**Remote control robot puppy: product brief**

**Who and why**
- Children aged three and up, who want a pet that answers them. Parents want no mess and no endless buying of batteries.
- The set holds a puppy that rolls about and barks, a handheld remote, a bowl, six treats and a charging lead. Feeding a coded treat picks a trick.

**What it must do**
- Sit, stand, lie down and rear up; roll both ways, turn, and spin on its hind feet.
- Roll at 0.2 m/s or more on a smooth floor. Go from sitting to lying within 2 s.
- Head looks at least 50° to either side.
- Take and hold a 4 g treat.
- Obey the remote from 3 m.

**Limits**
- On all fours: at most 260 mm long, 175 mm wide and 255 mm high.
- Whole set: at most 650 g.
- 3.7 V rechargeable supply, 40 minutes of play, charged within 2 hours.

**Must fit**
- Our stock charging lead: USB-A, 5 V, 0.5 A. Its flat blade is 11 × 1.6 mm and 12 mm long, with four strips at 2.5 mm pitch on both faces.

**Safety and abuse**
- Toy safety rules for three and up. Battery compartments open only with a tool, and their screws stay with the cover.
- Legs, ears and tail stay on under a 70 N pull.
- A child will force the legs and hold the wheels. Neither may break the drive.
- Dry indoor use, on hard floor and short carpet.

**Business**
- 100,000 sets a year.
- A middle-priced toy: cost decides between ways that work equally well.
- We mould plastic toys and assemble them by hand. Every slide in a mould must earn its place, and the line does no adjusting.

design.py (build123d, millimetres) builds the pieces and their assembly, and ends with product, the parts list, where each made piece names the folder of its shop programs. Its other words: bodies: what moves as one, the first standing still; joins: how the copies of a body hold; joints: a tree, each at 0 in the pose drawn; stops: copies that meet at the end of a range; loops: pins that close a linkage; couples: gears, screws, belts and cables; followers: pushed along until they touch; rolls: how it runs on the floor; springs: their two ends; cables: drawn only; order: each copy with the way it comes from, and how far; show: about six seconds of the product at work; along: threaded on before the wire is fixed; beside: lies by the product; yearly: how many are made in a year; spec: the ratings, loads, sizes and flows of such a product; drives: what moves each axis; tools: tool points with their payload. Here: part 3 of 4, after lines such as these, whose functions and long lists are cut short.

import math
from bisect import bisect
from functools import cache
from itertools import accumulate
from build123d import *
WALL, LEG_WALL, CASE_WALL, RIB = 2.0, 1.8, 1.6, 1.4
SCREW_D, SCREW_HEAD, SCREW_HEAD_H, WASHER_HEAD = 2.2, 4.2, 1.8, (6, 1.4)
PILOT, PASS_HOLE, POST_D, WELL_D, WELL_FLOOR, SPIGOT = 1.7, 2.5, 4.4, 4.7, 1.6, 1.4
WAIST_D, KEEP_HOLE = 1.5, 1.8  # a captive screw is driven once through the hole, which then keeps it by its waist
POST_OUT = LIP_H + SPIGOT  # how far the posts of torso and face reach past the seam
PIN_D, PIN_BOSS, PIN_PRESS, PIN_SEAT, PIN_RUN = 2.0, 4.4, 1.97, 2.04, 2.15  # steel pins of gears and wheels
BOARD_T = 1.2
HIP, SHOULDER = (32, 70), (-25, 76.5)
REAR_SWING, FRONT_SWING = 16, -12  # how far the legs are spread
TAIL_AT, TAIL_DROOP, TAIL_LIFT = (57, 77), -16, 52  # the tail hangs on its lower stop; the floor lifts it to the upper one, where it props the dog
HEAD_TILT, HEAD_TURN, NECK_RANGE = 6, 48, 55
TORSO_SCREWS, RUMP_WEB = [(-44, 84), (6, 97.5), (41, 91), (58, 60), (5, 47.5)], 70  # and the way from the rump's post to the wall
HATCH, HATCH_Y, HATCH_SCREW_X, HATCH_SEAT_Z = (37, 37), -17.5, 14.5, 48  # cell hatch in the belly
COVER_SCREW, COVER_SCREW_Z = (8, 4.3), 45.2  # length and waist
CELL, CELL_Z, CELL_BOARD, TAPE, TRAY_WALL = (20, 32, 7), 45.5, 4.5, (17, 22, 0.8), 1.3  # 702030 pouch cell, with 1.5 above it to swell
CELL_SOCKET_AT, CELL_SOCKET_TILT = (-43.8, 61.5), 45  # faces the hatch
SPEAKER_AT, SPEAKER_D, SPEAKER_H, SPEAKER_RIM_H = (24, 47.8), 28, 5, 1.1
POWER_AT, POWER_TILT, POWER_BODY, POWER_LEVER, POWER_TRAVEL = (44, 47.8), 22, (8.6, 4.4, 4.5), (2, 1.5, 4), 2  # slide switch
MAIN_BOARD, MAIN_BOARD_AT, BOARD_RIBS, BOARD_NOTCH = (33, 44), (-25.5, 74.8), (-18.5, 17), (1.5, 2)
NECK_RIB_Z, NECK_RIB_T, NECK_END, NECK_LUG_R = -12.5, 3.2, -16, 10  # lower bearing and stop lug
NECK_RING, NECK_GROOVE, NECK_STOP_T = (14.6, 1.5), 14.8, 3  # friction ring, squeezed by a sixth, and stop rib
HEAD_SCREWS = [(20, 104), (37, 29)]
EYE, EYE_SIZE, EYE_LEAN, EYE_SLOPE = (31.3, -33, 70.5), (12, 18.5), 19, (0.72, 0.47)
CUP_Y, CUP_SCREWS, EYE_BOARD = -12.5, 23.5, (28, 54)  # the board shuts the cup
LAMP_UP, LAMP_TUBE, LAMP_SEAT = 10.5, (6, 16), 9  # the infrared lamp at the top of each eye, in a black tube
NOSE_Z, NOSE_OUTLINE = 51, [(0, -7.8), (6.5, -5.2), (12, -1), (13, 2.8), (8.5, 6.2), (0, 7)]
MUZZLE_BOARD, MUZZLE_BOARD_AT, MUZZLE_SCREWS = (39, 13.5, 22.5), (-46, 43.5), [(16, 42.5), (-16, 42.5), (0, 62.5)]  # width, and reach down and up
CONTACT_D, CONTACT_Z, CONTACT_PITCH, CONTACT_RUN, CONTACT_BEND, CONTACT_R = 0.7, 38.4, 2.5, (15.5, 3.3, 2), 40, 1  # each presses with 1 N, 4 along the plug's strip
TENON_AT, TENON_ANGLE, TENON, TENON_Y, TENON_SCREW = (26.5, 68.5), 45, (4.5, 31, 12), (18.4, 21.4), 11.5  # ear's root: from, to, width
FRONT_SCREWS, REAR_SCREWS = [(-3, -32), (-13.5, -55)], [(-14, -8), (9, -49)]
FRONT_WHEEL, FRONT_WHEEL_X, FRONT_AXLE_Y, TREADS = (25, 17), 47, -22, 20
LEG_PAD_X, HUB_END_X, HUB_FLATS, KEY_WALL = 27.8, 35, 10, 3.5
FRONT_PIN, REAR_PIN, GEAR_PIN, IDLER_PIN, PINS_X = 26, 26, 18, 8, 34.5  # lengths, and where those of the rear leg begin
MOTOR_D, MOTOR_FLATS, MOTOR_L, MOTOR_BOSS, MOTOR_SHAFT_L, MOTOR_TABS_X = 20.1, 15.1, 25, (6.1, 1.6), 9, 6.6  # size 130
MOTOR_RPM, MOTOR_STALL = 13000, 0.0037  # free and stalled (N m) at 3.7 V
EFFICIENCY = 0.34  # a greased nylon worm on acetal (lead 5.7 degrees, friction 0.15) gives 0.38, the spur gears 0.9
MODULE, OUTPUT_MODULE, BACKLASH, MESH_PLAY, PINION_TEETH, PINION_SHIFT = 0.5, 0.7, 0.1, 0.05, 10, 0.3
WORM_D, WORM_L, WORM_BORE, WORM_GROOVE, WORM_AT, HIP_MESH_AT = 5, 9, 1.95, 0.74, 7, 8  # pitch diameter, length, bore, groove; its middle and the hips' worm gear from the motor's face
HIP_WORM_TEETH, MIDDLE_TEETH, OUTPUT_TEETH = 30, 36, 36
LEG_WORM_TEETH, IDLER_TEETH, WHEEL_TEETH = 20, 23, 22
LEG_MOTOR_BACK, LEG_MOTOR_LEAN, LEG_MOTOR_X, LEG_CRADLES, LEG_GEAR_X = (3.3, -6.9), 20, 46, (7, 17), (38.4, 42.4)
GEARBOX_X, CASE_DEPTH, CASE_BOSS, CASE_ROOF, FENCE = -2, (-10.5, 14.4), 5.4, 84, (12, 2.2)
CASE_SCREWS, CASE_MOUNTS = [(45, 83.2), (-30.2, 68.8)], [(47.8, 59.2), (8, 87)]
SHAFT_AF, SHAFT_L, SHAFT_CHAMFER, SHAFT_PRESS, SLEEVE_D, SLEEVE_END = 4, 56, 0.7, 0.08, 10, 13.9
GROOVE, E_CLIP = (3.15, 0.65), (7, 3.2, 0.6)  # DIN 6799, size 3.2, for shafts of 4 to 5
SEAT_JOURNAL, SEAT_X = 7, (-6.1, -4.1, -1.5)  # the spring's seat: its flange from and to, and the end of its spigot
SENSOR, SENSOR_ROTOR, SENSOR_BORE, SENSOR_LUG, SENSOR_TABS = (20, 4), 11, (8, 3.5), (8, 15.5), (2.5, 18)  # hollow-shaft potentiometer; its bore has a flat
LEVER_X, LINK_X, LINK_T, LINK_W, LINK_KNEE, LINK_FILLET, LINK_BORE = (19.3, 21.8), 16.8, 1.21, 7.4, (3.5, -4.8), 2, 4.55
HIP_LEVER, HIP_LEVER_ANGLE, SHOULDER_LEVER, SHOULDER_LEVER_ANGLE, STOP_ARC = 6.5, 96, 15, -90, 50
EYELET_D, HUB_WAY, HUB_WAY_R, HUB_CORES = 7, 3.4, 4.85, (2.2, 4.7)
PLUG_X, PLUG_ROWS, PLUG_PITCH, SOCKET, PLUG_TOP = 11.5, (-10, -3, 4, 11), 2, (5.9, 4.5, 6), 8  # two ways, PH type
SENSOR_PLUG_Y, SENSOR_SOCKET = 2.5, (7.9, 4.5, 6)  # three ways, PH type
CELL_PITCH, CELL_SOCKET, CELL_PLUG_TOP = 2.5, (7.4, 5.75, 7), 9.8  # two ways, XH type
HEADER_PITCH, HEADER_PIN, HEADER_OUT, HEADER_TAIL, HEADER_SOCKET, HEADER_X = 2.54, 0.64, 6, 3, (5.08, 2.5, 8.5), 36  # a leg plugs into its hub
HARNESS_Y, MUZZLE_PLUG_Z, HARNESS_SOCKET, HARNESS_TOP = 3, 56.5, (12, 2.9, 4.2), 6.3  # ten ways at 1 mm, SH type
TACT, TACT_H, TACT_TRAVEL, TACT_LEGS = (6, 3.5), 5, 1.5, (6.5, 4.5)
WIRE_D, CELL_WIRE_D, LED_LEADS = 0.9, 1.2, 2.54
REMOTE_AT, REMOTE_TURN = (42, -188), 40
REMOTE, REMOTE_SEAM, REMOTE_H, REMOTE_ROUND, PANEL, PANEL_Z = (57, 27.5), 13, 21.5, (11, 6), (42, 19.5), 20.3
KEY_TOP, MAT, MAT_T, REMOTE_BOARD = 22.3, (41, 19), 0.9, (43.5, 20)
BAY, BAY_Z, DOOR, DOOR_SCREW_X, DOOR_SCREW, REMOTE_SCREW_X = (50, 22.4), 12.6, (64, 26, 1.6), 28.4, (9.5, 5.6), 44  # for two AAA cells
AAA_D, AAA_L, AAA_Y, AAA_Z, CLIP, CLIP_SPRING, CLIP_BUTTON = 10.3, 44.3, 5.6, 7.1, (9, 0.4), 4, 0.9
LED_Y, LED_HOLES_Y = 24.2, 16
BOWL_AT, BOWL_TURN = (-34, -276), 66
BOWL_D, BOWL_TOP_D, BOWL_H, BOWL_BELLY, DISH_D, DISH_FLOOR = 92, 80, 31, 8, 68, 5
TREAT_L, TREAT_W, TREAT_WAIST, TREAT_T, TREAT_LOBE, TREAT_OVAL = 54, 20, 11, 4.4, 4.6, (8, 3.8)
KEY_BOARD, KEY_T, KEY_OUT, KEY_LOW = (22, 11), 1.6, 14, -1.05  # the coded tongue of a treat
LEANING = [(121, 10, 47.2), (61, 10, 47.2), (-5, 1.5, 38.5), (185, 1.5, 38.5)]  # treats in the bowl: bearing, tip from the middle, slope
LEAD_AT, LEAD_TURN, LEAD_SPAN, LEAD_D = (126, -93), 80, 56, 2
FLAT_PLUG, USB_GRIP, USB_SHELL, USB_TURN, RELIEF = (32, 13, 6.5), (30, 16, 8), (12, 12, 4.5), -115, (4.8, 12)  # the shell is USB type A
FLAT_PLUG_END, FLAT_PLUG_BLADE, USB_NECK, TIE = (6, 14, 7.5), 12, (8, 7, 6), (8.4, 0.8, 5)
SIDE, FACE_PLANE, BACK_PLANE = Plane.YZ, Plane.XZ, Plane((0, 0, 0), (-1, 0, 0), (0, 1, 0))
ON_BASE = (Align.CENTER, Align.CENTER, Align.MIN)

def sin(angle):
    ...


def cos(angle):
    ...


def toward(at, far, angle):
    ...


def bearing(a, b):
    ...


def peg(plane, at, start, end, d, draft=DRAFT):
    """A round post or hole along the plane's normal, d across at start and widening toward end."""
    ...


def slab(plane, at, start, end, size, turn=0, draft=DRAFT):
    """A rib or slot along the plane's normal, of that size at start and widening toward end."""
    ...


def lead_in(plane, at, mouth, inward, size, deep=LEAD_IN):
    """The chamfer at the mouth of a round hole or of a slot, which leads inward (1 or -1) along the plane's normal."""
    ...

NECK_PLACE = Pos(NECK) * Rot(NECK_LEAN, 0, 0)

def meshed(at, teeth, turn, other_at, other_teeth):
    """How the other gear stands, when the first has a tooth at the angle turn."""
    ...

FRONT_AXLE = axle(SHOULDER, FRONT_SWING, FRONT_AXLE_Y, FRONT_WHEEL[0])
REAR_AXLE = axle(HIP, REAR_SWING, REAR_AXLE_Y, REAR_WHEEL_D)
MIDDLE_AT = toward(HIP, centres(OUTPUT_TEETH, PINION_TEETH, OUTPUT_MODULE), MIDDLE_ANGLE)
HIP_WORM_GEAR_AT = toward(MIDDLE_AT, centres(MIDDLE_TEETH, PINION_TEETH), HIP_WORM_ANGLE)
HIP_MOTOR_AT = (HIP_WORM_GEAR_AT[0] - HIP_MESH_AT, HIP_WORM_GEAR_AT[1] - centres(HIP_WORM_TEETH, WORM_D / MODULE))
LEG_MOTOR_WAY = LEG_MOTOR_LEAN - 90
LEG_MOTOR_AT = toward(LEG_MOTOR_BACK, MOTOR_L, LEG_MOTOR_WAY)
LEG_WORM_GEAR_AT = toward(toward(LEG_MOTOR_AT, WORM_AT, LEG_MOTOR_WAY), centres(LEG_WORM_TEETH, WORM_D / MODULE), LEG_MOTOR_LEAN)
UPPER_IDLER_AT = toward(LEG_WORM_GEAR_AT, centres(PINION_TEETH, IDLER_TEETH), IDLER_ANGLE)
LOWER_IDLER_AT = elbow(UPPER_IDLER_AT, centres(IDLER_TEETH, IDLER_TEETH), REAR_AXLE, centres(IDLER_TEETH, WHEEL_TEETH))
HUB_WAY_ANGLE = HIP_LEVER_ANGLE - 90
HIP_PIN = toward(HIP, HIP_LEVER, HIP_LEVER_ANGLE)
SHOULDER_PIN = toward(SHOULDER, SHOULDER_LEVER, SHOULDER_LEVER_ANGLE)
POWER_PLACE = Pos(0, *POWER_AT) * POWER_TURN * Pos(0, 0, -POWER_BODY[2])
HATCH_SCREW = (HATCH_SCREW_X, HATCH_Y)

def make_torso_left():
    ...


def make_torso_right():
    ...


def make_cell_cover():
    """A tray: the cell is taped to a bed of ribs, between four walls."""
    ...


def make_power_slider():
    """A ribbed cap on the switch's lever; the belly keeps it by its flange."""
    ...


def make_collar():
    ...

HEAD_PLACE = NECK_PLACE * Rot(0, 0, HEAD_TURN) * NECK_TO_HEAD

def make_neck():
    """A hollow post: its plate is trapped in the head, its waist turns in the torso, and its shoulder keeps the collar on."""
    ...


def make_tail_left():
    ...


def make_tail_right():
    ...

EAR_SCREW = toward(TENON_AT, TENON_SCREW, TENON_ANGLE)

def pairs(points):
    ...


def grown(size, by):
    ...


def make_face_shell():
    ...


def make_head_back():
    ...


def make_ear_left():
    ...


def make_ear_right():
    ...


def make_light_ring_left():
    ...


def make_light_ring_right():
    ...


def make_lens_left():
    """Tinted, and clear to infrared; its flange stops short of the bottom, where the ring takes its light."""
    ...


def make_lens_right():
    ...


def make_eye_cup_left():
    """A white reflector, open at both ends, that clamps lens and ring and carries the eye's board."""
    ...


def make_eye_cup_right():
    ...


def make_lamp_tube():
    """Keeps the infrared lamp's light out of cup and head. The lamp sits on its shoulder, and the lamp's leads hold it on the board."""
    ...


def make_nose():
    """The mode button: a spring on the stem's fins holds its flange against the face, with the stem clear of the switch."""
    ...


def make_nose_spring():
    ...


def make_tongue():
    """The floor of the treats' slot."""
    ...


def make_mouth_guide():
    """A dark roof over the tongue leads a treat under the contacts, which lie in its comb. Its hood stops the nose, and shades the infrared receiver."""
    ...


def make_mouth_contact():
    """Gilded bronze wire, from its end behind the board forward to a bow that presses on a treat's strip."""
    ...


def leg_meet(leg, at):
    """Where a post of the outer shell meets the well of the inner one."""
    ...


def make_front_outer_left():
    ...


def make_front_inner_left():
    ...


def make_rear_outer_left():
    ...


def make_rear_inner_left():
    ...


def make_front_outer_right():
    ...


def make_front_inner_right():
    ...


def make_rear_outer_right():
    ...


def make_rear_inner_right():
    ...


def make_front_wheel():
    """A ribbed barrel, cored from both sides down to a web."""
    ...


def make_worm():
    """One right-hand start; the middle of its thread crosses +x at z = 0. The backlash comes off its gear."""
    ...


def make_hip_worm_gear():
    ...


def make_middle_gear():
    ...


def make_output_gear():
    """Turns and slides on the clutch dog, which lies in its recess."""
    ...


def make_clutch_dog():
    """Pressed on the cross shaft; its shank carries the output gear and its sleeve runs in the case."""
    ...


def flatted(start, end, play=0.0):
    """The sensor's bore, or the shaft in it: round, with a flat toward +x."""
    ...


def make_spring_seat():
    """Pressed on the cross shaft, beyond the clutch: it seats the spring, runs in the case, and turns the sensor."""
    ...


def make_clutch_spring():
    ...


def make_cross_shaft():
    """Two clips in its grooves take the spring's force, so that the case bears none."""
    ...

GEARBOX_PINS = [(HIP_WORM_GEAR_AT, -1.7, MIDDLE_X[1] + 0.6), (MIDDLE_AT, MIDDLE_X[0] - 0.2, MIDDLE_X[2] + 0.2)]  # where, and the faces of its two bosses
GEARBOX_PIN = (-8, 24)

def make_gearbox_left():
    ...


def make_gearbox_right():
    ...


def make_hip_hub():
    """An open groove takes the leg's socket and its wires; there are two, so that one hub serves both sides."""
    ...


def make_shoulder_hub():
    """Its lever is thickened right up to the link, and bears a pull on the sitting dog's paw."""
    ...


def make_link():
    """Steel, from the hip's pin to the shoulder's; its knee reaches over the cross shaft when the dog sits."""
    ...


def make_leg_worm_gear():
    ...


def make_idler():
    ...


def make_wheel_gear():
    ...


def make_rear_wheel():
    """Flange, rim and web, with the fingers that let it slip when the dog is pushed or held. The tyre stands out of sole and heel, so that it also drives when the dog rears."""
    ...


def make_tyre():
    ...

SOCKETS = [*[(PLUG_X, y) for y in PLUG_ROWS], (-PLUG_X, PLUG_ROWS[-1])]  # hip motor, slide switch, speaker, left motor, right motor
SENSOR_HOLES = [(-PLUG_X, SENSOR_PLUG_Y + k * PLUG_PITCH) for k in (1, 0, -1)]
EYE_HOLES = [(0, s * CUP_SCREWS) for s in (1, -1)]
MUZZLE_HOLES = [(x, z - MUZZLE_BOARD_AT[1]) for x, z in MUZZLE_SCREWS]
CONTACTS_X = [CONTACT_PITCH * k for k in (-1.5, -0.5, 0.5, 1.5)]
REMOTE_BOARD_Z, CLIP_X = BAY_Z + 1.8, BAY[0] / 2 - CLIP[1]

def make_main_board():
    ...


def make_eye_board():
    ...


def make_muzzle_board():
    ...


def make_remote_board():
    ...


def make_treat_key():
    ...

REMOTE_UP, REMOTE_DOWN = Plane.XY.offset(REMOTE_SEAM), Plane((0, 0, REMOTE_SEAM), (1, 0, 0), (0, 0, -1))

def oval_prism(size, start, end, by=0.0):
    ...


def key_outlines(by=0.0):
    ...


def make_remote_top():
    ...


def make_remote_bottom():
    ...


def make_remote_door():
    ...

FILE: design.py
def make_key_mat():
    """Nine keys on one sheet, whose rim stands on the board."""
    under = PANEL_Z - WALL - MAT_T
    with BuildPart() as mat:
        with BuildSketch(Plane.XY.offset(under + MAT_T)):
            add(key_outlines())
        extrude(amount=KEY_TOP - under - MAT_T)
        fillet(mat.edges().group_by(Axis.Z)[-1], 1)
        add(oval_prism(MAT, REMOTE_BOARD_Z + BOARD_T, under + MAT_T))
        add(oval_prism(MAT, 0, under, -1.2), mode=Mode.SUBTRACT)
    return mat.part


# ---- Bowl and treats

def make_bowl():
    r, top, dish = BOWL_D / 2, BOWL_TOP_D / 2, DISH_D / 2
    rim = (top - dish) / 2
    with BuildPart() as bowl:
        with BuildSketch(Plane.XZ):
            with BuildLine():
                ThreePointArc((r - 1.4, 0), (r - 0.4, BOWL_BELLY / 2), (r, BOWL_BELLY))
                ThreePointArc((r, BOWL_BELLY), (r - 1.3, 18.5), (top + 1.3, BOWL_H - rim))
                ThreePointArc((top + 1.3, BOWL_H - rim), (top - rim + 0.6, BOWL_H), (dish, BOWL_H - rim))
                Line((dish, BOWL_H - rim), (dish - 2, DISH_FLOOR + 7))
                RadiusArc((dish - 2, DISH_FLOOR + 7), (dish - 9.5, DISH_FLOOR), 7.6)
                Polyline((dish - 9.5, DISH_FLOOR), (0, DISH_FLOOR), (0, DISH_FLOOR - WALL), (dish - 9.5, DISH_FLOOR - WALL))
                RadiusArc((dish - 9.5, DISH_FLOOR - WALL), (dish, DISH_FLOOR + 6.8), -9.6)  # hollow underneath
                Line((dish, DISH_FLOOR + 6.8), (dish + WALL, BOWL_H - rim - 0.5))
                ThreePointArc((dish + WALL, BOWL_H - rim - 0.5), (top - rim + 0.6, BOWL_H - WALL), (top - 0.6, BOWL_H - rim - 0.8))
                ThreePointArc((top - 0.6, BOWL_H - rim - 0.8), (r - 3.5, 18), (r - 2.7, BOWL_BELLY))
                Polyline((r - 2.7, BOWL_BELLY), (r - 2.55, 0), (r - 1.4, 0))
            make_face()
        revolve(axis=Axis.Z)
    return bowl.part


def key_slot():
    """The pocket for a treat's key, with room above it for the code resistor."""
    size = KEY_BOARD[1] + 0.1, KEY_T + 0.05
    return slab(SIDE, (0, KEY_LOW + KEY_T / 2), KEY_BOARD[0], -5, size, draft=0.1).fuse(slab(SIDE, (0, KEY_LOW + KEY_T), KEY_BOARD[0], -5, (4, 1), draft=0))


def make_treat():
    """A flat bone along x; the origin is at the tip of its key."""
    middle = KEY_OUT + TREAT_L / 2
    with BuildPart() as treat:
        with BuildSketch() as bone:
            with Locations((middle, 0)):
                Rectangle(TREAT_L - 1.6, TREAT_WAIST)
                with GridLocations(TREAT_L - 2 * TREAT_LOBE, TREAT_W - 2 * TREAT_LOBE, 2, 2):
                    Circle(TREAT_LOBE)
            fillet(bone.vertices().filter_by(lambda v: abs(abs(v.Y) - TREAT_WAIST / 2) < 0.01 and abs(v.X - middle) < TREAT_L / 2 - 3), 6)
        extrude(amount=TREAT_T / 2, both=True)
        fillet(treat.edges().filter_by(Plane.XY), 0.8)
        with BuildSketch(Plane.XY.offset(TREAT_T / 2), Plane.XY.offset(-TREAT_T / 2)):
            with Locations((middle, 0)):
                Ellipse(*TREAT_OVAL)
        extrude(amount=0.3, both=True, mode=Mode.SUBTRACT)
        add(key_slot(), mode=Mode.SUBTRACT)
    return treat.part


# ---- Bought parts

def make_screw(length, waist=0, head=(SCREW_HEAD, SCREW_HEAD_H), sunk=False):
    """With a waist it is captive: thin for so far from its head, and blunt."""
    r, (across, high) = SCREW_D / 2, head
    neck = WAIST_D / 2 if waist else r
    shank = [(neck, -length), (r, 0.6 - length), (r, -waist), (neck, -waist)] if waist else [(0.2, -length), (r, 1.8 - length)]
    crown = [(neck, neck - across / 2), (across / 2, 0), (0, 0)] if sunk else [(neck, 0), (across / 2, 0), (across / 2, 0.55 * high), (1.4, high), (0, high)]
    with BuildPart() as screw:
        with BuildSketch(Plane.XZ):
            Polygon((0, -length), *shank, *crown, align=None)
        revolve(axis=Axis.Z)
        with Locations((0, 0, crown[-1][1])):  # cross recess
            Box(2, 0.5, 1.8, mode=Mode.SUBTRACT)
            Box(0.5, 2, 1.8, mode=Mode.SUBTRACT)
    return screw.part


def make_pin(length):
    with BuildPart() as pin:
        Cylinder(PIN_D / 2, length, align=ON_BASE)
        chamfer(pin.edges().filter_by(GeomType.CIRCLE), 0.2)
    return pin.part


def make_e_clip():
    outer, bore, thick = E_CLIP
    with BuildPart() as clip:
        with BuildSketch():
            Circle(outer / 2)
            Circle(bore / 2, mode=Mode.SUBTRACT)
            Rectangle(outer, 0.85 * bore, align=(Align.MIN, Align.CENTER), mode=Mode.SUBTRACT)
        extrude(amount=thick)
    return clip.part


def make_motor():
    with BuildPart() as motor:
        for less, top, length in ((0, 0, MOTOR_L - 5), (1, 5 - MOTOR_L, 5)):  # can and end cap
            with BuildSketch(Plane.XY.offset(top)):
                Circle((MOTOR_D - less) / 2)
                Rectangle(MOTOR_D + 1, MOTOR_FLATS - less, mode=Mode.INTERSECT)
            extrude(amount=-length)
        fillet(motor.faces().sort_by(Axis.Z)[-1].edges(), 0.9)
        add(peg(Plane.XY, (0, 0), -MOTOR_L - 1.5, MOTOR_BOSS[1], MOTOR_BOSS[0], 0))
        add([slab(Plane.XY, at, -MOTOR_L, -MOTOR_L - 3, (0.4, 2), draft=0) for at in pairs([(MOTOR_TABS_X, 0)])])
        add(peg(Plane.XY, (0, 0), -2.6, 3, PIN_D + 0.04, 0), mode=Mode.SUBTRACT)
    return motor.part


def make_motor_shaft():  # its knurl is left plain
    with BuildPart() as shaft:
        add(peg(Plane.XY, (0, 0), -2.5, MOTOR_SHAFT_L, PIN_D, 0))
        chamfer(shaft.edges().group_by(Axis.Z)[-1], 0.2)
    return shaft.part


def make_hip_sensor():
    (across, thick), (wide, reach), (pitch, tip) = SENSOR, SENSOR_LUG, SENSOR_TABS
    with BuildPart() as sensor:
        with BuildSketch():
            Circle(across / 2)
            Rectangle(wide, reach, align=(Align.CENTER, Align.MIN))
            Circle(SENSOR_ROTOR / 2 + 0.05, mode=Mode.SUBTRACT)
        extrude(amount=thick)
        with Locations(*[(k * pitch, reach, 1) for k in (-1, 0, 1)]):  # terminals
            Box(1.2, 2 * (tip - reach), 0.4)
    return sensor.part


def make_hip_sensor_rotor():
    with BuildPart() as rotor:
        Cylinder(SENSOR_ROTOR / 2, SENSOR[1], align=ON_BASE)
        add(flatted(-1, SENSOR[1] + 1, 0.02), mode=Mode.SUBTRACT)
    return rotor.part


def make_leg_header():
    with BuildPart() as header:
        Box(2 * HEADER_PITCH, HEADER_PITCH, HEADER_PITCH, align=ON_BASE)
        add([slab(Plane.XY, at, -HEADER_OUT, HEADER_PITCH + HEADER_TAIL, (HEADER_PIN, HEADER_PIN), draft=0) for at in pairs([(HEADER_PITCH / 2, 0)])])
    return header.part


def make_hub_socket():
    with BuildPart() as socket:
        Box(*HEADER_SOCKET, align=(Align.CENTER, Align.CENTER, Align.MAX))
        for at in pairs([(HEADER_PITCH / 2, 0)]):
            add([slab(Plane.XY, at, 1, -HEADER_OUT - 0.5, (HEADER_PIN - 0.02, HEADER_PIN - 0.02), draft=0), lead_in(Plane.XY, at, 0, -1, (HEADER_PIN, HEADER_PIN), 0.4)], mode=Mode.SUBTRACT)
            add(slab(Plane.XY, at, -HEADER_SOCKET[2], -HEADER_SOCKET[2] - HEADER_TAIL, (0.6, 0.25), draft=0))
    return socket.part


def make_power_switch():
    with BuildPart() as switch:
        Box(*POWER_BODY, align=ON_BASE)
        with Locations((0, 0, POWER_BODY[2])):
            Box(POWER_LEVER[0] + POWER_TRAVEL + 0.02, POWER_LEVER[1] + 0.2, 2, mode=Mode.SUBTRACT)
        with Locations(*[(x, 0, -1.2) for x in (-2, 0, 2)]):
            Box(0.6, 0.4, 4)
    return switch.part


def make_power_lever():
    with BuildPart() as lever:
        with Locations((-POWER_TRAVEL / 2, 0, POWER_BODY[2] - 0.95)):
            Box(*POWER_LEVER[:2], POWER_LEVER[2] + 0.95, align=ON_BASE)
    return lever.part


def make_nose_switch():
    with BuildPart() as switch:
        Box(TACT[0], TACT[0], TACT[1], align=ON_BASE)
        with Locations((0, 0, TACT[1])):
            Cylinder(1.85, 2 * (0.8 + TACT_TRAVEL), mode=Mode.SUBTRACT)
        with Locations((0, 0, -0.8)), GridLocations(*TACT_LEGS, 2, 2):
            Box(0.6, 0.7, 4.2)
    return switch.part


def make_nose_switch_button():
    with BuildPart() as button:
        add(peg(Plane.XY, (0, 0), TACT[1] - 0.8, TACT_H, 3.5, 0))
    return button.part


def make_speaker():
    r = SPEAKER_D / 2
    with BuildPart() as speaker:
        with BuildSketch(Plane.XZ):  # magnet, basket, gasket and cone
            Polygon((0, -SPEAKER_H), (6.75, -SPEAKER_H), (6.75, -3.1), (11.4, -3.1), (11.7, -SPEAKER_RIM_H), (r, -SPEAKER_RIM_H), (r, 0), (r - 2, 0), (r - 2, -0.4), (9.2, -0.4), (4.9, -1.8), (0, -0.7), align=None)
        revolve(axis=Axis.Z)
        with Locations((0, -9, -3.4)):  # terminals
            Box(5, 3.6, 0.6)
    return speaker.part


def make_cell():
    with BuildPart() as cell:
        with Locations((0, CELL_BOARD / 2, 0)):
            Box(CELL[0], CELL[1] - CELL_BOARD, CELL[2], align=ON_BASE)
        fillet(cell.edges().filter_by(Axis.Y), 2)
        with Locations((0, (CELL_BOARD - CELL[1]) / 2, CELL[2] - 0.5)):  # protection board
            Box(CELL[0] - 1.5, CELL_BOARD, 3.6, align=(Align.CENTER, Align.CENTER, Align.MAX))
    return cell.part


def make_cell_tape():
    with BuildPart() as tape:
        Box(*TAPE, align=ON_BASE)
    return tape.part


def make_neck_ring():
    with BuildPart() as ring:
        Torus(sum(NECK_RING) / 2, NECK_RING[1] / 2)
    return ring.part


def make_socket(size, pins=()):
    with BuildPart() as socket:
        Box(*size, align=ON_BASE)
        with Locations((0, 0, 1.5)):
            Box(size[0] - 1, size[1] - 1, size[2], align=ON_BASE, mode=Mode.SUBTRACT)
            with Locations((0, size[1] / 2, 0)):  # keyway
                Box(1.3, 2, size[2], align=ON_BASE, mode=Mode.SUBTRACT)
        add([slab(Plane.XY, (x, 0), 0.5, -BOARD_T - 0.8, (0.5, 0.5), draft=0) for x in pins])
    return socket.part


def make_plug(size, top):
    with BuildPart() as plug:
        with Locations((0, 0, 1.5)):
            Box(size[0] - 0.98, size[1] - 0.98, top - 1.5, align=ON_BASE)
            with Locations((0, size[1] / 2 - 0.5, 0)):  # key
                Box(1.1, 1, top - 1.5, align=ON_BASE)
        with Locations((0, 0, top - 0.4)):
            Box(size[0], size[1], 0.8)
    return plug.part


def led_body():
    """A 3 mm lamp that looks along z."""
    with BuildPart() as body:
        Cylinder(1.5, 5.2, align=ON_BASE)
        fillet(body.edges().sort_by(Axis.Z)[-1], 1.4)
        Cylinder(1.9, 0.9, align=ON_BASE)
    return body.part


def make_eye_lamp():
    with BuildPart() as led:
        add(led_body())
        add([slab(Plane.XY, at, 0, -LAMP_SEAT - BOARD_T - 0.8, (0.5, 0.5), draft=0) for at in pairs([(LED_LEADS / 2, 0)])])
    return led.part


def make_remote_led():
    """Its leads are bent up through the board."""
    back, up = LED_HOLES_Y - LED_Y, REMOTE_BOARD_Z + BOARD_T + 0.6 - REMOTE_SEAM
    with BuildPart() as led:
        add(led_body())
        for x in (-LED_LEADS / 2, LED_LEADS / 2):
            add([slab(Plane.XY, (x, 0), 0, back - 0.25, (0.5, 0.5), draft=0), slab(Plane.XY, (x, up / 2), back + 0.25, back - 0.25, (0.5, up), draft=0)])
    return led.part


def make_aaa_cell():
    with BuildPart() as cell:
        Cylinder(AAA_D / 2, AAA_L - 1.2, align=ON_BASE)
        chamfer(cell.edges().filter_by(GeomType.CIRCLE), 0.4)
        Cylinder(1.85, AAA_L, align=ON_BASE)
    return cell.part


def make_cell_contact(*poles):
    """A plate that faces +z, with a conical spring for each minus pole and a button for each plus. A single one has a solder tag."""
    with BuildPart() as contact:
        with BuildSketch():
            if len(poles) > 1:
                Rectangle(BAY[1] + 1.4, 2 * (BAY_Z - AAA_Z) - 0.2)
            else:
                Rectangle(CLIP[0], CLIP[0])
                Rectangle(1.2, REMOTE_BOARD_Z + BOARD_T + 0.6 - AAA_Z, align=(Align.CENTER, Align.MIN))
        extrude(amount=-CLIP[1])
        for x, pole in zip((AAA_Y, -AAA_Y) if len(poles) > 1 else (0,), poles):
            with Locations((x, 0, 0)):
                if pole == "minus":
                    Cone(3.5, 2, CLIP_SPRING, align=ON_BASE)
                    Cone(3, 1.5, CLIP_SPRING, align=ON_BASE, mode=Mode.SUBTRACT)
                else:
                    Cone(2.6, 2, CLIP_BUTTON, align=ON_BASE)
    return contact.part


def make_flat_plug():
    """The lead's end for the mouth; the cord leaves at the origin, toward +x. Its blade has strips on both faces, so that it charges either way up."""
    (long, wide, thick), (relief, start) = FLAT_PLUG, RELIEF
    with BuildPart() as plug:
        with BuildSketch() as grip:
            with Locations((-start - long + 5.5, 0)):
                Rectangle(11, wide + 6)
            chamfer(grip.vertices(), 2.8)
            with Locations((-start - long / 2, 0)):
                Rectangle(long - 2, wide)
        extrude(amount=thick / 2, both=True)
        fillet(plug.edges().filter_by(Plane.XY), 0.8)
        with BuildPart() as end:
            with Locations((-start - FLAT_PLUG_END[0] / 2, 0, 0)):
                Box(*FLAT_PLUG_END)
            fillet(end.edges(), 0.8)
        add([peg(SIDE, (0, 0), -start - 1, 0, relief - 1.4, 0), *[peg(SIDE, (0, 0), s - start, s - start + 1.8, relief + 1 - s / 8, 0) for s in range(0, start, 3)]])
        add(slab(SIDE, (0, 0), -start - long + 1, -start - long - FLAT_PLUG_BLADE, (KEY_BOARD[1], KEY_T), draft=0))
        add([place * make_flat_plug_strip() for place in STRIPS], mode=Mode.SUBTRACT)
    return plug.part


STRIPS = [Rot(turn, 0, 0) * Pos(0, y, 0) for turn in (0, 180) for y in CONTACTS_X]


def make_flat_plug_strip():
    with BuildPart() as strip:
        with Locations((1 - RELIEF[1] - FLAT_PLUG[0] - FLAT_PLUG_BLADE, 0, KEY_T / 2 + 0.03)):
            Box(FLAT_PLUG_BLADE + 2, 1.6, 0.3, align=(Align.MIN, Align.CENTER, Align.MAX))
    return strip.part


def make_lead_tie():
    """A twist tie round the waist of the coil, with its twisted ends on top."""
    across, thick, wide = TIE
    with BuildPart() as tie:
        add([peg(SIDE, (0, across / 2), -wide / 2, wide / 2, across, 0), peg(Plane.XY, (0, 0), across - thick, across + 2.5, 2.4, 0)])
        add(peg(SIDE, (0, across / 2), -wide, wide, across - 2 * thick, 0), mode=Mode.SUBTRACT)
    return tie.part


def make_usb_grip():
    """Smoked, so that the charge lamp shows through. The cord leaves its neck at the origin, toward -x."""
    (long, wide, thick), start = USB_GRIP, USB_NECK[0]
    with BuildPart() as grip:
        with BuildSketch():
            Polygon((start, -4.5), (start + 11, -wide / 2), (start + long, -wide / 2), (start + long, wide / 2), (start + 11, wide / 2), (start, 4.5), align=None)
        extrude(amount=thick)
        fillet(grip.edges(), 1.5)
        with BuildSketch(SIDE):
            with Locations((0, thick / 2)):
                RectangleRounded(*USB_NECK[1:], 1.5)
        extrude(amount=start + 2)
        with Locations((start + long, 0, thick / 2)):
            Box(USB_SHELL[0], *grown(USB_SHELL[1:], -0.02), mode=Mode.SUBTRACT)
    return grip.part


def make_usb_shell():
    start = USB_NECK[0] + USB_GRIP[0]
    with BuildPart() as shell:
        with Locations((start + USB_SHELL[0] / 2, 0, USB_GRIP[2] / 2)):
            Box(*USB_SHELL)
            with Locations((-USB_SHELL[0] / 2, 0, 0)):  # its end in the grip
                Box(*USB_SHELL)
            with Locations((1, 0, 0.9)):
                Box(USB_SHELL[0] - 2, USB_SHELL[1] - 0.6, 2, mode=Mode.SUBTRACT)
            with Locations((0.5, 3, 2), (0.5, -3, 2)):
                Box(2, 2.4, 1, mode=Mode.SUBTRACT)
    return shell.part


# ---- Places

def spun(x, at, turn=0, side=1):
    """The place of a piece whose z runs across the dog, to the left or (side -1) to the right, turned about the point (y, z)."""
    return Plane((side * x, *at), (0, cos(turn), sin(turn)), (side, 0, 0)).location


def motor_place(x, at, way, flats_across):
    return Plane((x, *at), (0, -sin(way), cos(way)) if flats_across else (1, 0, 0), (0, cos(way), sin(way))).location


def worm_place(x, at, way, teeth, turn, mesh_at=WORM_AT):
    """The worm on its shaft, turned so that its thread lies between its gear's teeth."""
    return motor_place(x, at, way, True) * Pos(0, 0, WORM_AT) * Rot(0, 0, 180 - teeth * (turn - way + 90) - 360 * (mesh_at - WORM_AT) / (math.pi * MODULE))


def on(plane, at, z):
    return plane.location * Pos(*at, z)


def facing(plane, at, z):
    """As on, but looking the other way."""
    return on(plane, at, z) * Rot(180, 0, 0)


def way(place, x, y, z):
    return Plane(place).from_local_coords((x, y, z)) - place.position


def point(place, x, y, z):
    return Plane(place).from_local_coords((x, y, z))


SIDES = (1, -1)
REAR_PLACE, FRONT_PLACE = Pos(0, *HIP) * Rot(REAR_SWING, 0, 0), Pos(0, *SHOULDER) * Rot(FRONT_SWING, 0, 0)
CASE_PLACE = spun(GEARBOX_X, (0, 0))
TAIL_PLACE = Pos(0, *TAIL_AT) * Rot(TAIL_DROOP, 0, 0) * Pos(0, *TAIL_AT).inverse()
MIDDLE_TURN = meshed(HIP, OUTPUT_TEETH, HIP_LEVER_ANGLE, MIDDLE_AT, PINION_TEETH)
HIP_WORM_GEAR_TURN = meshed(MIDDLE_AT, MIDDLE_TEETH, MIDDLE_TURN, HIP_WORM_GEAR_AT, PINION_TEETH)
LOWER_IDLER_TURN = meshed(REAR_AXLE, WHEEL_TEETH, 0, LOWER_IDLER_AT, IDLER_TEETH)
UPPER_IDLER_TURN = meshed(LOWER_IDLER_AT, IDLER_TEETH, LOWER_IDLER_TURN, UPPER_IDLER_AT, IDLER_TEETH)
LEG_WORM_GEAR_TURN = meshed(UPPER_IDLER_AT, IDLER_TEETH, UPPER_IDLER_TURN, LEG_WORM_GEAR_AT, PINION_TEETH)
MOTORS = [*[REAR_PLACE * motor_place(s * LEG_MOTOR_X, LEG_MOTOR_AT, LEG_MOTOR_WAY, True) for s in SIDES], motor_place(GEARBOX_X, HIP_MOTOR_AT, 0, False)]
WORMS = [*[REAR_PLACE * worm_place(s * LEG_MOTOR_X, LEG_MOTOR_AT, LEG_MOTOR_WAY, LEG_WORM_TEETH, LEG_WORM_GEAR_TURN) for s in SIDES],
         worm_place(GEARBOX_X, HIP_MOTOR_AT, 0, HIP_WORM_TEETH, HIP_WORM_GEAR_TURN, HIP_MESH_AT)]
SENSOR_PLACE = spun(GEARBOX_X + CASE_DEPTH[0] + 0.05, HIP)
HUB_SOCKETS, HEADERS = ([spun(x, toward(HIP, HUB_WAY_R, HUB_WAY_ANGLE), HIP_LEVER_ANGLE, s) for s in SIDES] for x in (HUB_END_X, HEADER_X))
MAIN_PLACE = Pos(0, *MAIN_BOARD_AT)
*SOCKET_PLACES, SENSOR_SOCKET_PLACE = [MAIN_PLACE * Pos(*at, BOARD_T) * Rot(0, 0, 90) for at in (*SOCKETS, SENSOR_HOLES[1])]
CELL_SOCKET_PLACE = Pos(0, *CELL_SOCKET_AT) * Rot(CELL_SOCKET_TILT + 180, 0, 0)
MUZZLE_PLACE = HEAD_PLACE * on(FACE_PLANE, (0, MUZZLE_BOARD_AT[1]), -MUZZLE_BOARD_AT[0] - BOARD_T)
HARNESS_PLACES = [MAIN_PLACE * Pos(0, HARNESS_Y, BOARD_T), MUZZLE_PLACE * Pos(0, MUZZLE_PLUG_Z - MUZZLE_BOARD_AT[1], 0) * Rot(180, 0, 0)]
NOSE_SWITCH_PLACE = MUZZLE_PLACE * Pos(0, NOSE_Z - MUZZLE_BOARD_AT[1], BOARD_T)
EYE_BOARDS = [HEAD_PLACE * on(FACE_PLANE, (s * EYE[0], EYE[2]), -CUP_Y - CASE_WALL - BOARD_T) * Rot(0, 0, s * EYE_LEAN) for s in SIDES]
SPEAKER_PLACE = Pos(0, *SPEAKER_AT) * Rot(180, 0, 0)
REMOTE_PLACE, BOWL_PLACE = Pos(*REMOTE_AT) * Rot(0, 0, REMOTE_TURN), Pos(*BOWL_AT) * Rot(0, 0, BOWL_TURN)
LEAD_PLACE = Pos(*LEAD_AT) * Rot(0, 0, LEAD_TURN) * Pos(-LEAD_SPAN / 2, 0, 0)
FLAT_PLUG_PLACE = LEAD_PLACE * Pos(0, 0, FLAT_PLUG_END[2] / 2)
USB_PLACE = LEAD_PLACE * Pos(LEAD_SPAN, -8, 0) * Rot(0, 0, USB_TURN)
TREATS = [*[BOWL_PLACE * Rot(0, 0, turn) * Pos(out, 0, DISH_FLOOR) * Rot(0, -slope, 0) * Pos(0, 0, -KEY_LOW) for turn, out, slope in LEANING],
          *[BOWL_PLACE * Pos(-34, BOWL_D / 2 + k * (TREAT_W + 3) - 9, TREAT_T / 2) for k in (1, 2)]]

if __name__ == "__main__":
    cover_screw, screw, long_screw, door_screw = make_screw(*COVER_SCREW), make_screw(8), make_screw(9.5), make_screw(*DOOR_SCREW, sunk=True)
    link_screw, ear_screw, e_clip = make_screw(4.5, head=WASHER_HEAD), make_screw(9.5, head=WASHER_HEAD), make_e_clip()
    motor, shaft, worm, treat, key = make_motor(), make_motor_shaft(), make_worm(), make_treat(), make_treat_key()
    hip_hub, shoulder_hub, link, front_wheel = make_hip_hub(), make_shoulder_hub(), make_link(), make_front_wheel()
    leg_gear, idler, wheel_gear, rear_wheel, tyre = make_leg_worm_gear(), make_idler(), make_wheel_gear(), make_rear_wheel(), make_tyre()
    header, hub_socket, lamp, lamp_tube = make_leg_header(), make_hub_socket(), make_eye_lamp(), make_lamp_tube()
    eye_board, contact, aaa, strip = make_eye_board(), make_mouth_contact(), make_aaa_cell(), make_flat_plug_strip()
    socket, plug = make_socket(SOCKET, (-PLUG_PITCH / 2, PLUG_PITCH / 2)), make_plug(SOCKET, PLUG_TOP)
    harness_socket, harness_plug = make_socket(HARNESS_SOCKET), make_plug(HARNESS_SOCKET, HARNESS_TOP)
    pins = {length: make_pin(length) for length in (IDLER_PIN, GEAR_PIN, GEARBOX_PIN[1], REAR_PIN, FRONT_PIN)}
    floor = WELL_FLOOR + POST_OUT
    assembly = Compound(children=[
        Pos() * make_torso_left(),  # Torso left-1
        Pos() * make_torso_right(),  # Torso right-1
        *[facing(SIDE, at, -floor) * screw for at in TORSO_SCREWS],  # Torso screw
        NECK_PLACE * make_collar(),  # Collar-1
        TAIL_PLACE * make_tail_left(),  # Tail left-1
        TAIL_PLACE * make_tail_right(),  # Tail right-1
        Pos() * make_cell_cover(),  # Cell cover-1
        *[facing(Plane.XY, at, COVER_SCREW_Z) * cover_screw for at in pairs([HATCH_SCREW])],  # Cover screw
        Pos(0, HATCH_Y + CELL_BOARD / 2, CELL_Z - TAPE[2]) * make_cell_tape(),  # Cell tape-1
        Pos(0, HATCH_Y, CELL_Z) * make_cell(),  # Cell-1
        SPEAKER_PLACE * make_speaker(),  # Speaker-1
        POWER_PLACE * make_power_switch(),  # Power switch-1
        POWER_PLACE * make_power_lever(),  # Power lever-1
        POWER_PLACE * Pos(-POWER_TRAVEL / 2, 0, POWER_BODY[2]) * make_power_slider(),  # Power slider-1
        MAIN_PLACE * make_main_board(),  # Main board-1
        *[place * socket for place in SOCKET_PLACES],  # Socket
        *[place * plug for place in SOCKET_PLACES],  # Plug
        SENSOR_SOCKET_PLACE * make_socket(SENSOR_SOCKET, (-PLUG_PITCH, 0, PLUG_PITCH)),  # Sensor socket-1
        SENSOR_SOCKET_PLACE * make_plug(SENSOR_SOCKET, PLUG_TOP),  # Sensor plug-1
        CELL_SOCKET_PLACE * make_socket(CELL_SOCKET, (-CELL_PITCH / 2, CELL_PITCH / 2)),  # Cell socket-1
        CELL_SOCKET_PLACE * make_plug(CELL_SOCKET, CELL_PLUG_TOP),  # Cell plug-1
        *[place * harness_socket for place in HARNESS_PLACES],  # Harness socket
        *[place * harness_plug for place in HARNESS_PLACES],  # Harness plug
        *[place * motor for place in MOTORS],  # Motor
        *[place * shaft for place in MOTORS],  # Motor shaft
        *[place * worm for place in WORMS],  # Worm
        CASE_PLACE * make_gearbox_left(),  # Gearbox left-1
        CASE_PLACE * make_gearbox_right(),  # Gearbox right-1
        *[facing(SIDE, at, GEARBOX_X - CASE_WALL) * screw for at in CASE_SCREWS],  # Gearbox screw
        *[facing(SIDE, at, GEARBOX_X - CASE_WALL) * long_screw for at in CASE_MOUNTS],  # Mount screw
        *[spun(GEARBOX_X + GEARBOX_PIN[0], at) * pins[GEARBOX_PIN[1]] for at, *_ in GEARBOX_PINS],  # Gearbox pin
        spun(GEARBOX_X, HIP_WORM_GEAR_AT, HIP_WORM_GEAR_TURN) * make_hip_worm_gear(),  # Hip worm gear-1
        spun(GEARBOX_X, MIDDLE_AT, MIDDLE_TURN) * make_middle_gear(),  # Middle gear-1
        spun(GEARBOX_X, HIP, HIP_LEVER_ANGLE) * make_output_gear(),  # Output gear-1
        spun(GEARBOX_X, HIP, HIP_LEVER_ANGLE) * make_clutch_dog(),  # Clutch dog-1
        spun(GEARBOX_X + SEAT_X[1], HIP) * make_clutch_spring(),  # Clutch spring-1
        spun(GEARBOX_X, HIP, HIP_LEVER_ANGLE) * make_spring_seat(),  # Spring seat-1
        spun(0, HIP, HIP_LEVER_ANGLE) * make_cross_shaft(),  # Cross shaft-1
        *[spun(SLEEVE_END, HIP, HIP_LEVER_ANGLE, s) * e_clip for s in SIDES],  # Shaft clip
        SENSOR_PLACE * make_hip_sensor(),  # Hip sensor-1
        SENSOR_PLACE * Rot(0, 0, HIP_LEVER_ANGLE) * make_hip_sensor_rotor(),  # Hip sensor rotor-1
        *[spun(0, HIP, HIP_LEVER_ANGLE, s) * hip_hub for s in SIDES],  # Hip hub
        *[place * hub_socket for place in HUB_SOCKETS],  # Hub socket
        *[place * header for place in HEADERS],  # Leg header
        *[spun(0, SHOULDER, SHOULDER_LEVER_ANGLE, s) * shoulder_hub for s in SIDES],  # Shoulder hub
        *[spun(x, HIP_PIN, bearing(HIP_PIN, SHOULDER_PIN)) * link for x in (LINK_X, -LINK_X - LINK_T)],  # Link
        *[spun(0.2 - LINK_X, at, 0, -s) * link_screw for s in SIDES for at in (HIP_PIN, SHOULDER_PIN)],  # Link screw
        FRONT_PLACE * make_front_inner_left(),  # Front inner left-1
        FRONT_PLACE * make_front_outer_left(),  # Front outer left-1
        FRONT_PLACE * make_front_inner_right(),  # Front inner right-1

        FRONT_PLACE * make_front_outer_right(),  # Front outer right-1
        *[FRONT_PLACE * spun(WELL_FLOOR - leg_meet("front", at), at, 0, -s) * screw for s in SIDES for at in FRONT_SCREWS],  # Front leg screw
        *[FRONT_PLACE * spun(FRONT_WHEEL_X - FRONT_PIN / 2, FRONT_AXLE, 0, s) * pins[FRONT_PIN] for s in SIDES],  # Front axle
        *[FRONT_PLACE * spun(FRONT_WHEEL_X, FRONT_AXLE, 0, s) * front_wheel for s in SIDES],  # Front wheel
        REAR_PLACE * make_rear_inner_left(),  # Rear inner left-1
        REAR_PLACE * make_rear_outer_left(),  # Rear outer left-1
        REAR_PLACE * make_rear_inner_right(),  # Rear inner right-1
        REAR_PLACE * make_rear_outer_right(),  # Rear outer right-1
        *[REAR_PLACE * spun(WELL_FLOOR - leg_meet("rear", at), at, 0, -s) * screw for s in SIDES for at in REAR_SCREWS],  # Rear leg screw
        *[REAR_PLACE * spun(PINS_X, at, 0, s) * pins[GEAR_PIN] for s in SIDES for at in (LEG_WORM_GEAR_AT, UPPER_IDLER_AT)],  # Gear pin
        *[REAR_PLACE * spun(PINS_X, LOWER_IDLER_AT, 0, s) * pins[IDLER_PIN] for s in SIDES],  # Idler pin
        *[REAR_PLACE * spun(PINS_X, REAR_AXLE, 0, s) * pins[REAR_PIN] for s in SIDES],  # Rear axle
        *[REAR_PLACE * spun(LEG_MOTOR_X, LEG_WORM_GEAR_AT, LEG_WORM_GEAR_TURN, s) * leg_gear for s in SIDES],  # Leg worm gear
        *[REAR_PLACE * spun(LEG_GEAR_X[0], at, turn, s) * idler for s in SIDES for at, turn in ((UPPER_IDLER_AT, UPPER_IDLER_TURN), (LOWER_IDLER_AT, LOWER_IDLER_TURN))],  # Idler
        *[REAR_PLACE * spun(0, REAR_AXLE, 0, s) * wheel_gear for s in SIDES],  # Wheel gear
        *[REAR_PLACE * spun(0, REAR_AXLE, 0, s) * rear_wheel for s in SIDES],  # Rear wheel
        *[REAR_PLACE * spun(0, REAR_AXLE, 0, s) * tyre for s in SIDES],  # Tyre
        *[spun(HUB_END_X + WELL_FLOOR, at, 0, s) * screw for at in (SHOULDER, HIP) for s in SIDES],  # Hub screw
        NECK_PLACE * Rot(0, 0, HEAD_TURN) * make_neck(),  # Neck-1
        NECK_PLACE * Pos(0, 0, NECK_RIB_Z) * make_neck_ring(),  # Neck ring-1
        HEAD_PLACE * make_face_shell(),  # Face shell-1
        HEAD_PLACE * make_head_back(),  # Head back-1
        *[HEAD_PLACE * on(BACK_PLANE, at, floor) * screw for at in pairs(HEAD_SCREWS)],  # Head screw
        HEAD_PLACE * make_ear_left(),  # Ear left-1
        HEAD_PLACE * make_ear_right(),  # Ear right-1
        *[HEAD_PLACE * on(FACE_PLANE, at, -TENON_Y[0]) * ear_screw for at in pairs([EAR_SCREW])],  # Ear screw
        HEAD_PLACE * make_light_ring_left(),  # Light ring left-1
        HEAD_PLACE * make_light_ring_right(),  # Light ring right-1
        HEAD_PLACE * make_lens_left(),  # Lens left-1
        HEAD_PLACE * make_lens_right(),  # Lens right-1
        HEAD_PLACE * make_eye_cup_left(),  # Eye cup left-1
        HEAD_PLACE * make_eye_cup_right(),  # Eye cup right-1
        *[place * eye_board for place in EYE_BOARDS],  # Eye board
        *[place * Pos(0, LAMP_UP, BOARD_T) * lamp_tube for place in EYE_BOARDS],  # Lamp tube
        *[place * Pos(0, LAMP_UP, BOARD_T + LAMP_SEAT) * lamp for place in EYE_BOARDS],  # Eye lamp
        *[place * facing(Plane.XY, at, 0) * long_screw for place in EYE_BOARDS for at in EYE_HOLES],  # Eye screw
        HEAD_PLACE * make_nose(),  # Nose-1
        HEAD_PLACE * make_mouth_guide(),  # Mouth guide-1
        HEAD_PLACE * make_tongue(),  # Tongue-1
        MUZZLE_PLACE * make_muzzle_board(),  # Muzzle board-1
        *[MUZZLE_PLACE * facing(Plane.XY, at, 0) * long_screw for at in MUZZLE_HOLES],  # Muzzle screw
        NOSE_SWITCH_PLACE * make_nose_switch(),  # Nose switch-1
        NOSE_SWITCH_PLACE * make_nose_switch_button(),  # Nose switch button-1
        NOSE_SWITCH_PLACE * Pos(0, 0, TACT[1]) * make_nose_spring(),  # Nose spring-1
        *[HEAD_PLACE * Location((x, MUZZLE_BOARD_AT[0] + BOARD_T + 0.8, CONTACT_Z), (0, 0, -90)) * contact for x in CONTACTS_X],  # Mouth contact
        REMOTE_PLACE * make_remote_bottom(),  # Remote bottom-1
        REMOTE_PLACE * make_remote_top(),  # Remote top-1
        REMOTE_PLACE * make_remote_door(),  # Remote door-1
        REMOTE_PLACE * make_key_mat(),  # Key mat-1
        REMOTE_PLACE * Pos(0, 0, REMOTE_BOARD_Z) * make_remote_board(),  # Remote board-1
        REMOTE_PLACE * on(BACK_PLANE, (0, REMOTE_SEAM), LED_Y) * make_remote_led(),  # Remote LED-1
        *[REMOTE_PLACE * on(REMOTE_DOWN, at, WELL_FLOOR + SPIGOT) * screw for at in pairs([(REMOTE_SCREW_X, 0)])],  # Remote screw
        *[REMOTE_PLACE * facing(Plane.XY, at, 0) * door_screw for at in pairs([(DOOR_SCREW_X, 0)])],  # Door screw
        *[REMOTE_PLACE * spun(CLIP_SPRING - CLIP_X, (s * AAA_Y, AAA_Z), 0, s) * aaa for s in SIDES],  # AAA cell
        REMOTE_PLACE * spun(-CLIP_X, (0, AAA_Z)) * make_cell_contact("minus", "plus"),  # Bridge contact-1
        REMOTE_PLACE * spun(-CLIP_X, (AAA_Y, AAA_Z), 180, -1) * make_cell_contact("plus"),  # Plus contact-1
        REMOTE_PLACE * spun(-CLIP_X, (-AAA_Y, AAA_Z), 180, -1) * make_cell_contact("minus"),  # Minus contact-1
        BOWL_PLACE * make_bowl(),  # Bowl-1
        TREATS[0] * treat,  # Grey treat-1
        TREATS[1] * treat,  # Red treat-1
        TREATS[2] * treat,  # Blue treat-1
        TREATS[3] * treat,  # White treat-1
        TREATS[4] * treat,  # Green treat-1
        TREATS[5] * treat,  # Yellow treat-1
        *[place * Pos(0, 0, KEY_LOW) * key for place in TREATS],  # Treat key
        FLAT_PLUG_PLACE * make_flat_plug(),  # Flat plug-1
        *[FLAT_PLUG_PLACE * place * strip for place in STRIPS],  # Flat plug strip
        LEAD_PLACE * Pos(LEAD_SPAN / 2, 0, 0) * make_lead_tie(),  # Lead tie-1
        USB_PLACE * make_usb_grip(),  # USB grip-1
        USB_PLACE * make_usb_shell(),  # USB shell-1
    ])


# ---- The product

def made(name, material, finish, folder=None):
    return {name: {"folder": folder or name.lower().replace(" ", "_"), "material": material, "finish": finish}}


def bought(names, what, material=None, finish=None, grams=None, **more):
    entry = {"bought": what, "material": material, "finish": finish, "grams": grams, **more}
    return {name: {k: v for k, v in entry.items() if v is not None} for name in names.split(", ")}


def tapping(length, plain=0):
    return [{"male": True, "d": SCREW_D, "pitch": -0.8, "from": [0, 0, -plain], "to": [0, 0, -length]}]


def copies(name, first, last=None):
    return [f"{name}-{k}" for k in (range(first, last + 1) if last else range(1, first + 1))]


def one(names):
    return [f"{name}-1" for name in names.split(", ")]


def put(what, come=None, travel=30):
    return {"put": one(what) if isinstance(what, str) and what[0] != "@" else [what] if isinstance(what, str) else what, **({"from": list(come), "travel": travel} if come else {})}


def group(name, *steps):
    return {"group": name, "steps": list(steps)}


def hinge(name, on, moves, at, axis=(1, 0, 0), **more):
    return {"name": name, "type": "hinge", "on": on, "moves": moves, "at": list(at), "axis": list(axis), **more}


def mesh(follows, drive, ratio, *between):
    return {"follows": follows, "drive": drive, "ratio": ratio, "between": list(between)}


def drive(joint, motor, ratio, speed, slip):
    """What a motor gives at a joint: at that speed, in degrees a second, and at the most, when the clutch slips."""
    stalled = MOTOR_STALL * ratio * EFFICIENCY
    return {"joint": joint, "by": [f"Motor-{motor}", f"Motor shaft-{motor}"], "rated": round(stalled * (1 - speed / 6 * ratio / MOTOR_RPM), 3), "peak": min(round(stalled, 3), slip), "speed": speed}


def cable(d, finish, points, leaves, arrives):
    """A cable through (body, point) pairs."""
    at = [Vector(p) for _, p in points]
    ways = [Vector(leaves), *[(b - a).normalized() + (c - b).normalized() for a, b, c in zip(at, at[1:], at[2:])], Vector(arrives)]
    return {"d": d, "finish": finish, "through": [[body, list(p), list(w.normalized())] for (body, _), p, w in zip(points, at, ways)]}


def leads(starts, leaves, route, apart, *ends, d=WIRE_D):
    """Wires side by side along one route, each from its start; each end is a wire's last points and its last direction."""
    colours = ("red", "black") if len(ends) == 2 else ("red", "yellow", "black")
    return [cable(d, f"{colour} pvc", [("torso", start), *[(body, Vector(p) + Vector(apart) * ((len(ends) - 1) / 2 - k)) for body, p in route], *last], leaves, arrives)
            for k, (colour, start, (last, arrives)) in enumerate(zip(colours, starts, ends))]


def plug_ends(place, ways=2, pitch=PLUG_PITCH, top=PLUG_TOP):
    """Where the wires leave a plug, and which way."""
    return [point(place, pitch * ((ways - 1) / 2 - k), 0, top) for k in range(ways)], way(place, 0, 0, 1)


def torso(*points):
    return [("torso", p) for p in points]


WHITE, BLACK, NATURAL = "#f4f4f2 plastic", "#0c0c0e plastic", "#e8e6dc plastic"
HANDS = (("left", 1, 1), ("right", -1, 2))  # name, side, number of its copies
TREAT_COLOURS = {"Grey": "#55555a", "Red": "#d42a48", "Blue": "#0a7fc4", "White": "#f2f2e6", "Green": "#9fd36a", "Yellow": "#f2cf4a"}
MOTOR, LEAD = "small brushed DC motor 130, 3.7 V, 13000 rpm, knurled shaft, with varistor ring and 100 nF suppression capacitor in its end cap", "USB charging lead 5 V 0.5 A with charge lamp, USB-A to reversible flat four-strip plug"
POWER_SWITCH, NOSE_SWITCH = "slide switch SPDT, 8.6 x 4.4, 2 mm travel, lever 4", "push switch 6 x 6 x 5, makes at 0.5 of 1.5 mm travel, 1 N, 50 mA"
HIP_SENSOR = "hollow-shaft potentiometer 20 mm, 10k linear, 240 degrees, for an 8 mm D shaft, 0.05 W"
LEFT, RIGHT, UP, DOWN = (1, 0, 0), (-1, 0, 0), (0, 0, 1), (0, 0, -1)
BEHIND, AHEAD, NECK_AXIS = way(HEAD_PLACE, 0, 1, 0), way(HEAD_PLACE, 0, -1, 0), way(NECK_PLACE, 0, 0, 1)
CLIP_WAY = 0, -cos(HIP_LEVER_ANGLE), -sin(HIP_LEVER_ANGLE)
NECK_TRAVEL = [-NECK_RANGE - HEAD_TURN, NECK_RANGE - HEAD_TURN]

pieces = {
    **made("Torso left", "ABS", WHITE), **made("Torso right", "ABS", WHITE), **made("Cell cover", "ABS", WHITE), **made("Collar", "ABS", BLACK),
    **made("Neck", "ABS", WHITE), **made("Face shell", "ABS", WHITE), **made("Head back", "ABS", WHITE),
    **made("Nose", "PC", BLACK), **made("Mouth guide", "ABS", "#2a0f0c plastic"), **made("Tongue", "ABS", "#e2d8d2 plastic"), **made("Mouth contact", "phosphor bronze", "gold"),
    **{k: v for hand, _, _ in HANDS for name, material, finish in (
        ("Ear", "TPE", BLACK), ("Tail", "ABS", BLACK), ("Light ring", "PC", "#19c8f0 plastic"), ("Lens", "PC", "#1b1f24 plastic"), ("Eye cup", "ABS", WHITE), ("Gearbox", "ABS", NATURAL),
        ("Front inner", "ABS", BLACK), ("Front outer", "ABS", BLACK), ("Rear inner", "ABS", BLACK), ("Rear outer", "ABS", BLACK)) for k, v in made(f"{name} {hand}", material, finish).items()},
    **{k: v for name in ("Hip worm gear", "Middle gear", "Output gear", "Clutch dog", "Spring seat", "Hip hub", "Shoulder hub", "Leg worm gear", "Idler", "Rear wheel", "Front wheel")
       for k, v in made(name, "acetal (POM)", NATURAL).items()},
    **made("Worm", "PA6", NATURAL), **made("Wheel gear", "PA6", NATURAL), **made("Link", "steel DC01", "zinc steel"), **made("Power slider", "acetal (POM)", BLACK), **made("Lamp tube", "ABS", BLACK),
    **made("Tyre", "TPE", "#b9b7b4 rubber"), **made("Cross shaft", "free-cutting steel 11SMnPb30", "zinc steel"), **made("Clutch spring", "spring steel", "steel"), **made("Nose spring", "spring steel", "steel"),
    **made("Main board", "FR4", "green"), **made("Muzzle board", "FR4", "black"), **made("Eye board", "FR4", "white"), **made("Remote board", "FR4", "green"),
    **made("Treat key", "FR4", "black"),  # six variants of one board, each with a resistor of its own
    **made("Remote top", "ABS", WHITE), **made("Remote bottom", "ABS", WHITE), **made("Remote door", "ABS", WHITE), **made("Key mat", "silicone", "black rubber"), **made("Bowl", "ABS", WHITE),
    **{k: v for colour, code in TREAT_COLOURS.items() for k, v in made(f"{colour} treat", "ABS", f"{code} plastic", "treat").items()},
    **bought("Torso screw, Gearbox screw, Front leg screw, Rear leg screw, Hub screw, Head screw, Remote screw", "TAPPING 2.2x8"),
    **bought("Mount screw, Eye screw, Muzzle screw", "TAPPING 2.2x9.5"),
    **bought("Cover screw", "captive pan-head tapping screw 2.2 x 8, waisted", "steel", "zinc steel", 0.3, threads=tapping(*COVER_SCREW)),
    **bought("Ear screw", "washer-head tapping screw 2.2 x 9.5", "steel", "zinc steel", 0.45, threads=tapping(9.5)),
    **bought("Link screw", "washer-head tapping screw 2.2 x 4.5", "steel", "zinc steel", 0.3, threads=tapping(4.5)),
    **bought("Door screw", "captive countersunk tapping screw 2.2 x 9.5, waisted", "steel", "zinc steel", 0.25, threads=tapping(*DOOR_SCREW)),
    **bought("Gearbox pin", "ISO2338 2x24"), **bought("Gear pin", "ISO2338 2x18"), **bought("Rear axle, Front axle", "ISO2338 2x26"),
    **bought("Idler pin", "steel pin 2 x 8, knurled at one end", "steel", "steel", 0.2),  # drawn plain
    **bought("Shaft clip", "DIN6799 3.2"), **bought("Neck ring", "ORING 14.6x1.5"), **bought("AAA cell", "CELL AAA"),
    **bought("Motor", MOTOR, "steel", "zinc steel", 16.6), **bought("Motor shaft", MOTOR, "steel", "steel", 0.27),
    **bought("Hip sensor", HIP_SENSOR, "pbt", "black plastic", 1.5), **bought("Hip sensor rotor", HIP_SENSOR, "pom", "white plastic", 0.3),
    **bought("Power switch", POWER_SWITCH, "steel", "zinc steel", 0.5), **bought("Power lever", POWER_SWITCH, "pom", "black plastic", 0.03),
    **bought("Nose switch", NOSE_SWITCH, "pa6", "black plastic", 0.25), **bought("Nose switch button", NOSE_SWITCH, "pom", "grey plastic", 0.03),
    **bought("Speaker", "mylar speaker 28 mm, 8 ohm, 0.5 W", "zinc steel", "zinc steel", 5.5),
    **bought("Cell", "lithium polymer pouch cell 702030, 3.7 V, 350 mAh, 15 C, protection board with thermistor cut-out", "foil pouch, lithium polymer", "silver foil", 9),
    **bought("Cell tape", "double-sided foam tape 0.8", "foam", "white", 0.05),
    **bought("Socket", "board socket PH 2.0, 2 ways, 2 A", "pa6", "white plastic", 0.15), **bought("Plug", "crimp plug PH 2.0, 2 ways, 2 A", "pa6", "white plastic", 0.1),
    **bought("Sensor socket", "board socket PH 2.0, 3 ways, 2 A", "pa6", "white plastic", 0.2), **bought("Sensor plug", "crimp plug PH 2.0, 3 ways, 2 A", "pa6", "white plastic", 0.15),
    **bought("Cell socket", "socket XH 2.5, 2 ways, 3 A", "pa6", "white plastic", 0.25), **bought("Cell plug", "crimp plug XH 2.5, 2 ways, 3 A", "pa6", "white plastic", 0.2),
    **bought("Leg header", "pin header plug 1x2, 2.54 mm pitch, straight, 3 A", "brass", "gold", 0.12), **bought("Hub socket", "pin header socket 1x2, 2.54 mm pitch, 8.5 mm high, 3 A", "pbt", "black plastic", 0.09),
    **bought("Harness socket", "board socket SH 1.0, 10 ways, 1 A", "pa6", "white plastic", 0.2), **bought("Harness plug", "crimp plug SH 1.0, 10 ways, 1 A", "pa6", "white plastic", 0.15),
    **bought("Remote LED, Eye lamp", "infrared LED 3 mm, 940 nm, pulsed, 20 mA mean, 0.03 W", "epoxy", "clear", 0.1),
    **bought("Bridge contact", "AAA battery contact, spring and button", "steel", "nickel", 0.9),
    **bought("Plus contact", "AAA battery contact, button, with solder tag", "steel", "nickel", 0.3),
    **bought("Minus contact", "AAA battery contact, spring, with solder tag", "steel", "nickel", 0.5),
    **bought("Flat plug", LEAD, "PVC", "#2a2826 plastic", 4), **bought("Flat plug strip", LEAD, "brass", "gold", 0.03),
